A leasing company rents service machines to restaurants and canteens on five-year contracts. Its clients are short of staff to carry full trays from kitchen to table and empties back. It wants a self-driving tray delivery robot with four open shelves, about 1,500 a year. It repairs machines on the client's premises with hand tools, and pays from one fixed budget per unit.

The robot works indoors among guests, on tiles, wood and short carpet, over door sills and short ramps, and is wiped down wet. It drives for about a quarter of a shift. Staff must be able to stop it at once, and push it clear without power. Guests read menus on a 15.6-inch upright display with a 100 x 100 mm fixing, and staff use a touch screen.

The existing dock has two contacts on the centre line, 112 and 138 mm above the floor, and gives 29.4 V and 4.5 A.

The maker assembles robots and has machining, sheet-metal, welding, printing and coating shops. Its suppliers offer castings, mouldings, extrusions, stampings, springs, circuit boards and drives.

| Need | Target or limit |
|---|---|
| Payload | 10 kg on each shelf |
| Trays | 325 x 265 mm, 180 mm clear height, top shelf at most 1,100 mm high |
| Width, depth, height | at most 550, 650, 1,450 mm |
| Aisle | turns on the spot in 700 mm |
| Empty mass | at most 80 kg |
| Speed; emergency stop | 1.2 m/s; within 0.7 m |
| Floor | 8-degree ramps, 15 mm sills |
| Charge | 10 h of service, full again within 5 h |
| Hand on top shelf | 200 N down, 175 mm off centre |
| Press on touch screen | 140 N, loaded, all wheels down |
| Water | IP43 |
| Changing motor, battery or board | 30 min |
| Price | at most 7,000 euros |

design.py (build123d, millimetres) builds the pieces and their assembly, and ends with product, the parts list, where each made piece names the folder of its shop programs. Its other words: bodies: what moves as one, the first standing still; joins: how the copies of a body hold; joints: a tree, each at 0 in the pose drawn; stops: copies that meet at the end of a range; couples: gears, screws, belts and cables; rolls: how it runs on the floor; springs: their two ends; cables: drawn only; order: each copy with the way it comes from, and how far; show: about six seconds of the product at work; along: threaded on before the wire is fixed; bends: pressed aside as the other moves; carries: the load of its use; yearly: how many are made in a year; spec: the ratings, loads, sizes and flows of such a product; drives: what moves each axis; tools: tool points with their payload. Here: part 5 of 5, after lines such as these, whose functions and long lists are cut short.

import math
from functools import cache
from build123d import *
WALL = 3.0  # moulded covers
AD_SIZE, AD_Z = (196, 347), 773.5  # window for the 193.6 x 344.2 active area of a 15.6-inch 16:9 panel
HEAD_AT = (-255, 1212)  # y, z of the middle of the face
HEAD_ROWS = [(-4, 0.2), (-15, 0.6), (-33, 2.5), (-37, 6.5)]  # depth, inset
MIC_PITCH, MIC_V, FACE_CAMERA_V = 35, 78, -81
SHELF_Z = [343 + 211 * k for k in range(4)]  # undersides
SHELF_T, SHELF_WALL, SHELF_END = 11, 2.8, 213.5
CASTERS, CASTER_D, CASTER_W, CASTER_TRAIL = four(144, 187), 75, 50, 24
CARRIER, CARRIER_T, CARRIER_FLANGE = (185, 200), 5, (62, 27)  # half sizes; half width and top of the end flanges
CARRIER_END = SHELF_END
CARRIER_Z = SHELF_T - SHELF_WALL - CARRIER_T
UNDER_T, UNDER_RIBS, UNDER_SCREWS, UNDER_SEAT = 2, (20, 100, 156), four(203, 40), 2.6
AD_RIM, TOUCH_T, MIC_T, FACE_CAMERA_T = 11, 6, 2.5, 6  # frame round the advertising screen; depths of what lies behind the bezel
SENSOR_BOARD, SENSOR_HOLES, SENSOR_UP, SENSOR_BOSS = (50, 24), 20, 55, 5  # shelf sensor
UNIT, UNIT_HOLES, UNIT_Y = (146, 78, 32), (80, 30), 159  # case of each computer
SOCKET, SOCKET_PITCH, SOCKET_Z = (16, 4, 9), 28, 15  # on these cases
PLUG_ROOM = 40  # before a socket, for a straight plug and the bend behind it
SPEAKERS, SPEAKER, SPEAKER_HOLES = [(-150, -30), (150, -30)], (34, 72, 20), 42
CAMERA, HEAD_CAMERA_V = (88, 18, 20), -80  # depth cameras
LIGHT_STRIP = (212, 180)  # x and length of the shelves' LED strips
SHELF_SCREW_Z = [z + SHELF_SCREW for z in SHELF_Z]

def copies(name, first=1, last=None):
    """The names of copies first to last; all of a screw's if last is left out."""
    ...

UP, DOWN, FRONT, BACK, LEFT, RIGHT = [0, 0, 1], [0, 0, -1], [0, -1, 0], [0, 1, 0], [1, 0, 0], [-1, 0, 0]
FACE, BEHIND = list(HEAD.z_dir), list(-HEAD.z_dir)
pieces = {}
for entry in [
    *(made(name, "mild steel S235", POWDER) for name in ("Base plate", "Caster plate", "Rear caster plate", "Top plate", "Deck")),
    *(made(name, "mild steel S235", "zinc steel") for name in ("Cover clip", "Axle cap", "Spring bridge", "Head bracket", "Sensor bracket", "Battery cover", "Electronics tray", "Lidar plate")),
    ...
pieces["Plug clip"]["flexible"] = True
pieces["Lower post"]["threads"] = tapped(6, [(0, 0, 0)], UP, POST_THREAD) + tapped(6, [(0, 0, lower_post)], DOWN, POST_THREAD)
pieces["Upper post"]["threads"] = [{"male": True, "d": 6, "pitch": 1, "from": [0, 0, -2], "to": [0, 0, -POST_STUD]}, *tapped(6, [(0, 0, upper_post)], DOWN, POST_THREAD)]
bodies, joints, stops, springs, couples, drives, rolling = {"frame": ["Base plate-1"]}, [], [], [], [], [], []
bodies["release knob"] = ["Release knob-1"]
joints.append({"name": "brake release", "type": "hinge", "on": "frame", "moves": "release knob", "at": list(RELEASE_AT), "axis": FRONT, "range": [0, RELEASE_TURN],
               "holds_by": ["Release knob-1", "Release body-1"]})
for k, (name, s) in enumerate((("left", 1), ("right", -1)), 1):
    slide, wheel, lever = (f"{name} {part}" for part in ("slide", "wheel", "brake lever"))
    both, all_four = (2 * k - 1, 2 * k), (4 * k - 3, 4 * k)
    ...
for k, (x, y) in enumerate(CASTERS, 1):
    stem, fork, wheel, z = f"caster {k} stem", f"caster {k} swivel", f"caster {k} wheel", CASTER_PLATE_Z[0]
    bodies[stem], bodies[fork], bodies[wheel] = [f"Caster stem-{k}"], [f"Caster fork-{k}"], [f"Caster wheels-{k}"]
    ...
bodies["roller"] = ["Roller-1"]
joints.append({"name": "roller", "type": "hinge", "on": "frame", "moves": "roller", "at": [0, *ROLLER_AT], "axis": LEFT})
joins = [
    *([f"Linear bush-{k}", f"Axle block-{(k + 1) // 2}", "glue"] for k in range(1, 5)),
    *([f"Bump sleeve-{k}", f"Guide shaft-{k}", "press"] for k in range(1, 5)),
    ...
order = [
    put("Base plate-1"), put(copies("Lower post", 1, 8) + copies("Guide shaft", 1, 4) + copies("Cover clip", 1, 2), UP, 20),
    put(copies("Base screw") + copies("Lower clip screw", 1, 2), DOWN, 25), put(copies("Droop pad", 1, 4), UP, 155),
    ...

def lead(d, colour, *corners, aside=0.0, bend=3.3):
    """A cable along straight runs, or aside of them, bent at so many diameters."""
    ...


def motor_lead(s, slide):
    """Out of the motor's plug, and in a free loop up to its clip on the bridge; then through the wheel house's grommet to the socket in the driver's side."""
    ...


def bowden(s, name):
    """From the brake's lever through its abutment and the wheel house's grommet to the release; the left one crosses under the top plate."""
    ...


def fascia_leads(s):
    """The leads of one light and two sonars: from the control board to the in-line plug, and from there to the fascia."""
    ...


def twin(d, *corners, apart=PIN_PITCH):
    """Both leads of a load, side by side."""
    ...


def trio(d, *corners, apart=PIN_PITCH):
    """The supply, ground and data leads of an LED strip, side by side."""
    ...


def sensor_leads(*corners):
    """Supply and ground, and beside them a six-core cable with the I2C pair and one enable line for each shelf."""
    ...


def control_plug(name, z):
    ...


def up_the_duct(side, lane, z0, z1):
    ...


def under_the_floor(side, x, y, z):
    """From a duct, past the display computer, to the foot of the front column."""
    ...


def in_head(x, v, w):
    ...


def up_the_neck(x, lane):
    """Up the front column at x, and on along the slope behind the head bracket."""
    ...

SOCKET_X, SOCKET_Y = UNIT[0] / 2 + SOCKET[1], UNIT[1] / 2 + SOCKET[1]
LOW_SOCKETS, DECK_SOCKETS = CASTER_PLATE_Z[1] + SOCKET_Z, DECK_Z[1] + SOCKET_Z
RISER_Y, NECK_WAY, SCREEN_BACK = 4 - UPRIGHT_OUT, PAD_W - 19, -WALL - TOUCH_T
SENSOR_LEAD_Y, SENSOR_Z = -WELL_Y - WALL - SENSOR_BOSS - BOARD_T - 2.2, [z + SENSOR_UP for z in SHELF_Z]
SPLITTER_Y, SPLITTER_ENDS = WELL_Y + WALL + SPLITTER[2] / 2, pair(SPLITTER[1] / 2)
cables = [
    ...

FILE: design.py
    lead(4, "grey", (-SOCKET_X, -UNIT_Y, LOW_SOCKETS), *((-SOCKET_X - PLUG_ROOM, -UNIT_Y, z) for z in (LOW_SOCKETS, 150)), (-80, -110, 150), *up_the_duct(-1, 0, 150, 284),
         *under_the_floor(-1, -24, RISER_Y, 284), *up_the_neck(-24, -5),
         in_head(-5, 0, NECK_WAY), in_head(-5, 0, -22), in_head(0, HEAD_CAMERA_V, -22), in_head(0, HEAD_CAMERA_V, HEAD_ROWS[-1][0])),
    lead(4, "black", (SOCKET_PITCH, -SOCKET_Y, DECK_SOCKETS), (SOCKET_PITCH, -100, DECK_SOCKETS), (12, -170, DECK_SOCKETS), (12, RISER_Y, DECK_SOCKETS), *up_the_neck(12, 5),
         in_head(5, 0, NECK_WAY), in_head(5, 0, SCREEN_BACK)),
    lead(4, "black", (-SOCKET_PITCH, -SOCKET_Y, DECK_SOCKETS), (-SOCKET_PITCH, -100, DECK_SOCKETS), (-12, -170, DECK_SOCKETS), (-12, RISER_Y, DECK_SOCKETS),
         (-12, RISER_Y, 520), (-12, -248, 560), (-12, -248, AD_Z - AD_SIZE[1] / 2 - AD_RIM)),
    lead(2, "black", in_head(30, MIC_V, -WALL - MIC_T), in_head(30, MIC_V, -18), in_head(30, 50, -18), in_head(30, 50, SCREEN_BACK)),
    lead(2, "black", in_head(0, FACE_CAMERA_V, SCREEN_BACK), in_head(0, FACE_CAMERA_V, -17), in_head(25, -55, -17), in_head(25, -55, SCREEN_BACK)),
    *sensor_leads(*control_plug("shelf sensors", 182), (76, 70, 182), *up_the_duct(1, 1, 163, 290), *under_the_floor(1, 0, SENSOR_LEAD_Y, 290),
                  (0, SENSOR_LEAD_Y, SENSOR_Z[0] - SENSOR_BOARD[1] / 2)),
    *trio(1.4, *control_plug("shelf lights", 182), (-56, 70, 177), *up_the_duct(-1, 1, 156, 275), (-140, 175, 275), (8, 185, 275), (8, SPLITTER_Y, 275),
          (8, SPLITTER_Y, SHELF_SCREW_Z[0] + SPLITTER_ENDS[0])),
]
for low, high in zip(SENSOR_Z, SENSOR_Z[1:]):
    cables += sensor_leads((0, SENSOR_LEAD_Y, low + SENSOR_BOARD[1] / 2), (0, SENSOR_LEAD_Y, high - SENSOR_BOARD[1] / 2))
for low, high in zip(SHELF_SCREW_Z, SHELF_SCREW_Z[1:]):
    cables += trio(1.4, (8, SPLITTER_Y, low + SPLITTER_ENDS[1]), (8, SPLITTER_Y, high + SPLITTER_ENDS[0]))
for name, s in (("left", 1), ("right", -1)):
    cables += [
        motor_lead(s, f"{name} slide"), bowden(s, name), *fascia_leads(s),
        *twin(1.6, (s * SOCKET_X, 0, DECK_SOCKETS), (s * 100, 0, DECK_SOCKETS), (s * 110, SPEAKERS[1][1], DECK_SOCKETS),
             (s * (SPEAKERS[1][0] - SPEAKER[0] / 2), SPEAKERS[1][1], DECK_SOCKETS)),
    ]
    for z, hole in zip(SHELF_Z, SHELF_SCREW_Z):
        cables += trio(1, (s * 1.7, CARRIER_END - CARRIER_T - 2.5, hole), (s * 1.7, 203, hole), (s * 1.7, 198.3, z + 10),
                       *((s * x, y, z + (UNDER_T + CARRIER_Z) / 2) for x, y in ((1.7, 198.3), (1.7, 187), (165, 185), (200, 150), (LIGHT_STRIP[0], 105), (LIGHT_STRIP[0], LIGHT_STRIP[1] / 2))), apart=1.1)


def casters_to(angle):
    return {f"caster {k} swivel": angle for k in range(1, len(CASTERS) + 1)}


show = [
    {"move": {"roll": 1000, "roller": 180}, "seconds": 2.6},
    {"light": True, "seconds": 1},
    {"move": {"roll": 880, **casters_to(180)}, "seconds": 0.8},
    {"move": {"roll": 0}, "seconds": 1.8},
]

product = {
    "name": "Restaurant tray delivery robot",
    "yearly": 1500,
    "pieces": pieces,
    "bodies": bodies,
    "joins": joins,
    "joints": joints,
    "stops": stops,
    "springs": springs,
    "bends": [[f"Spring aid-{k}", f"Axle block-{k}"] for k in (1, 2)],
    "couples": couples,
    "drives": drives,
    "rolls": {"along": FRONT, "wheels": rolling},  # it also turns on the spot, its wheels running against each other
    "tools": [{"on": f"Shelf top-{k}", "at": [0, 0, z + SHELF_T], "payload_kg": 10} for k, z in enumerate(SHELF_Z, 1)],
    "carries": [{"on": [name], "newtons": 100} for name in copies("Shelf top", 1, 4)],
    "cables": cables,
    "order": order,
    "show": show,
    # Mean watts over a shift: computers 13, dimmed screens 8.5, lidar and cameras 6, lights and small sensors 2.5, together 35 before the converters; relay and driver 3;
    # wheels and brakes 28 for a quarter of the time. Driven loaded at full speed without a pause, with everything turned up, the 461 Wh last about 4 hours.
    "spec": {"size": [490, 580, 1290], "grams": 66000, "volts": 25.6, "watts": 46, "run_hours": 10,
             "loads": [{"on": "Shelf top-4", "newtons": 200, "way": DOWN, "at": [175, 0, SHELF_Z[3] + SHELF_T]},  # a hand that leans on a shelf
                       {"on": "Bezel-1", "newtons": 140, "way": BEHIND, "at": [0, *HEAD_AT]}],
             "ip": 43},  # tape seals the windows, the level joints, the neck and the well floor, and the columns' seams are lipped; the shells' seam and the wheels' guards close to under 1 mm
}
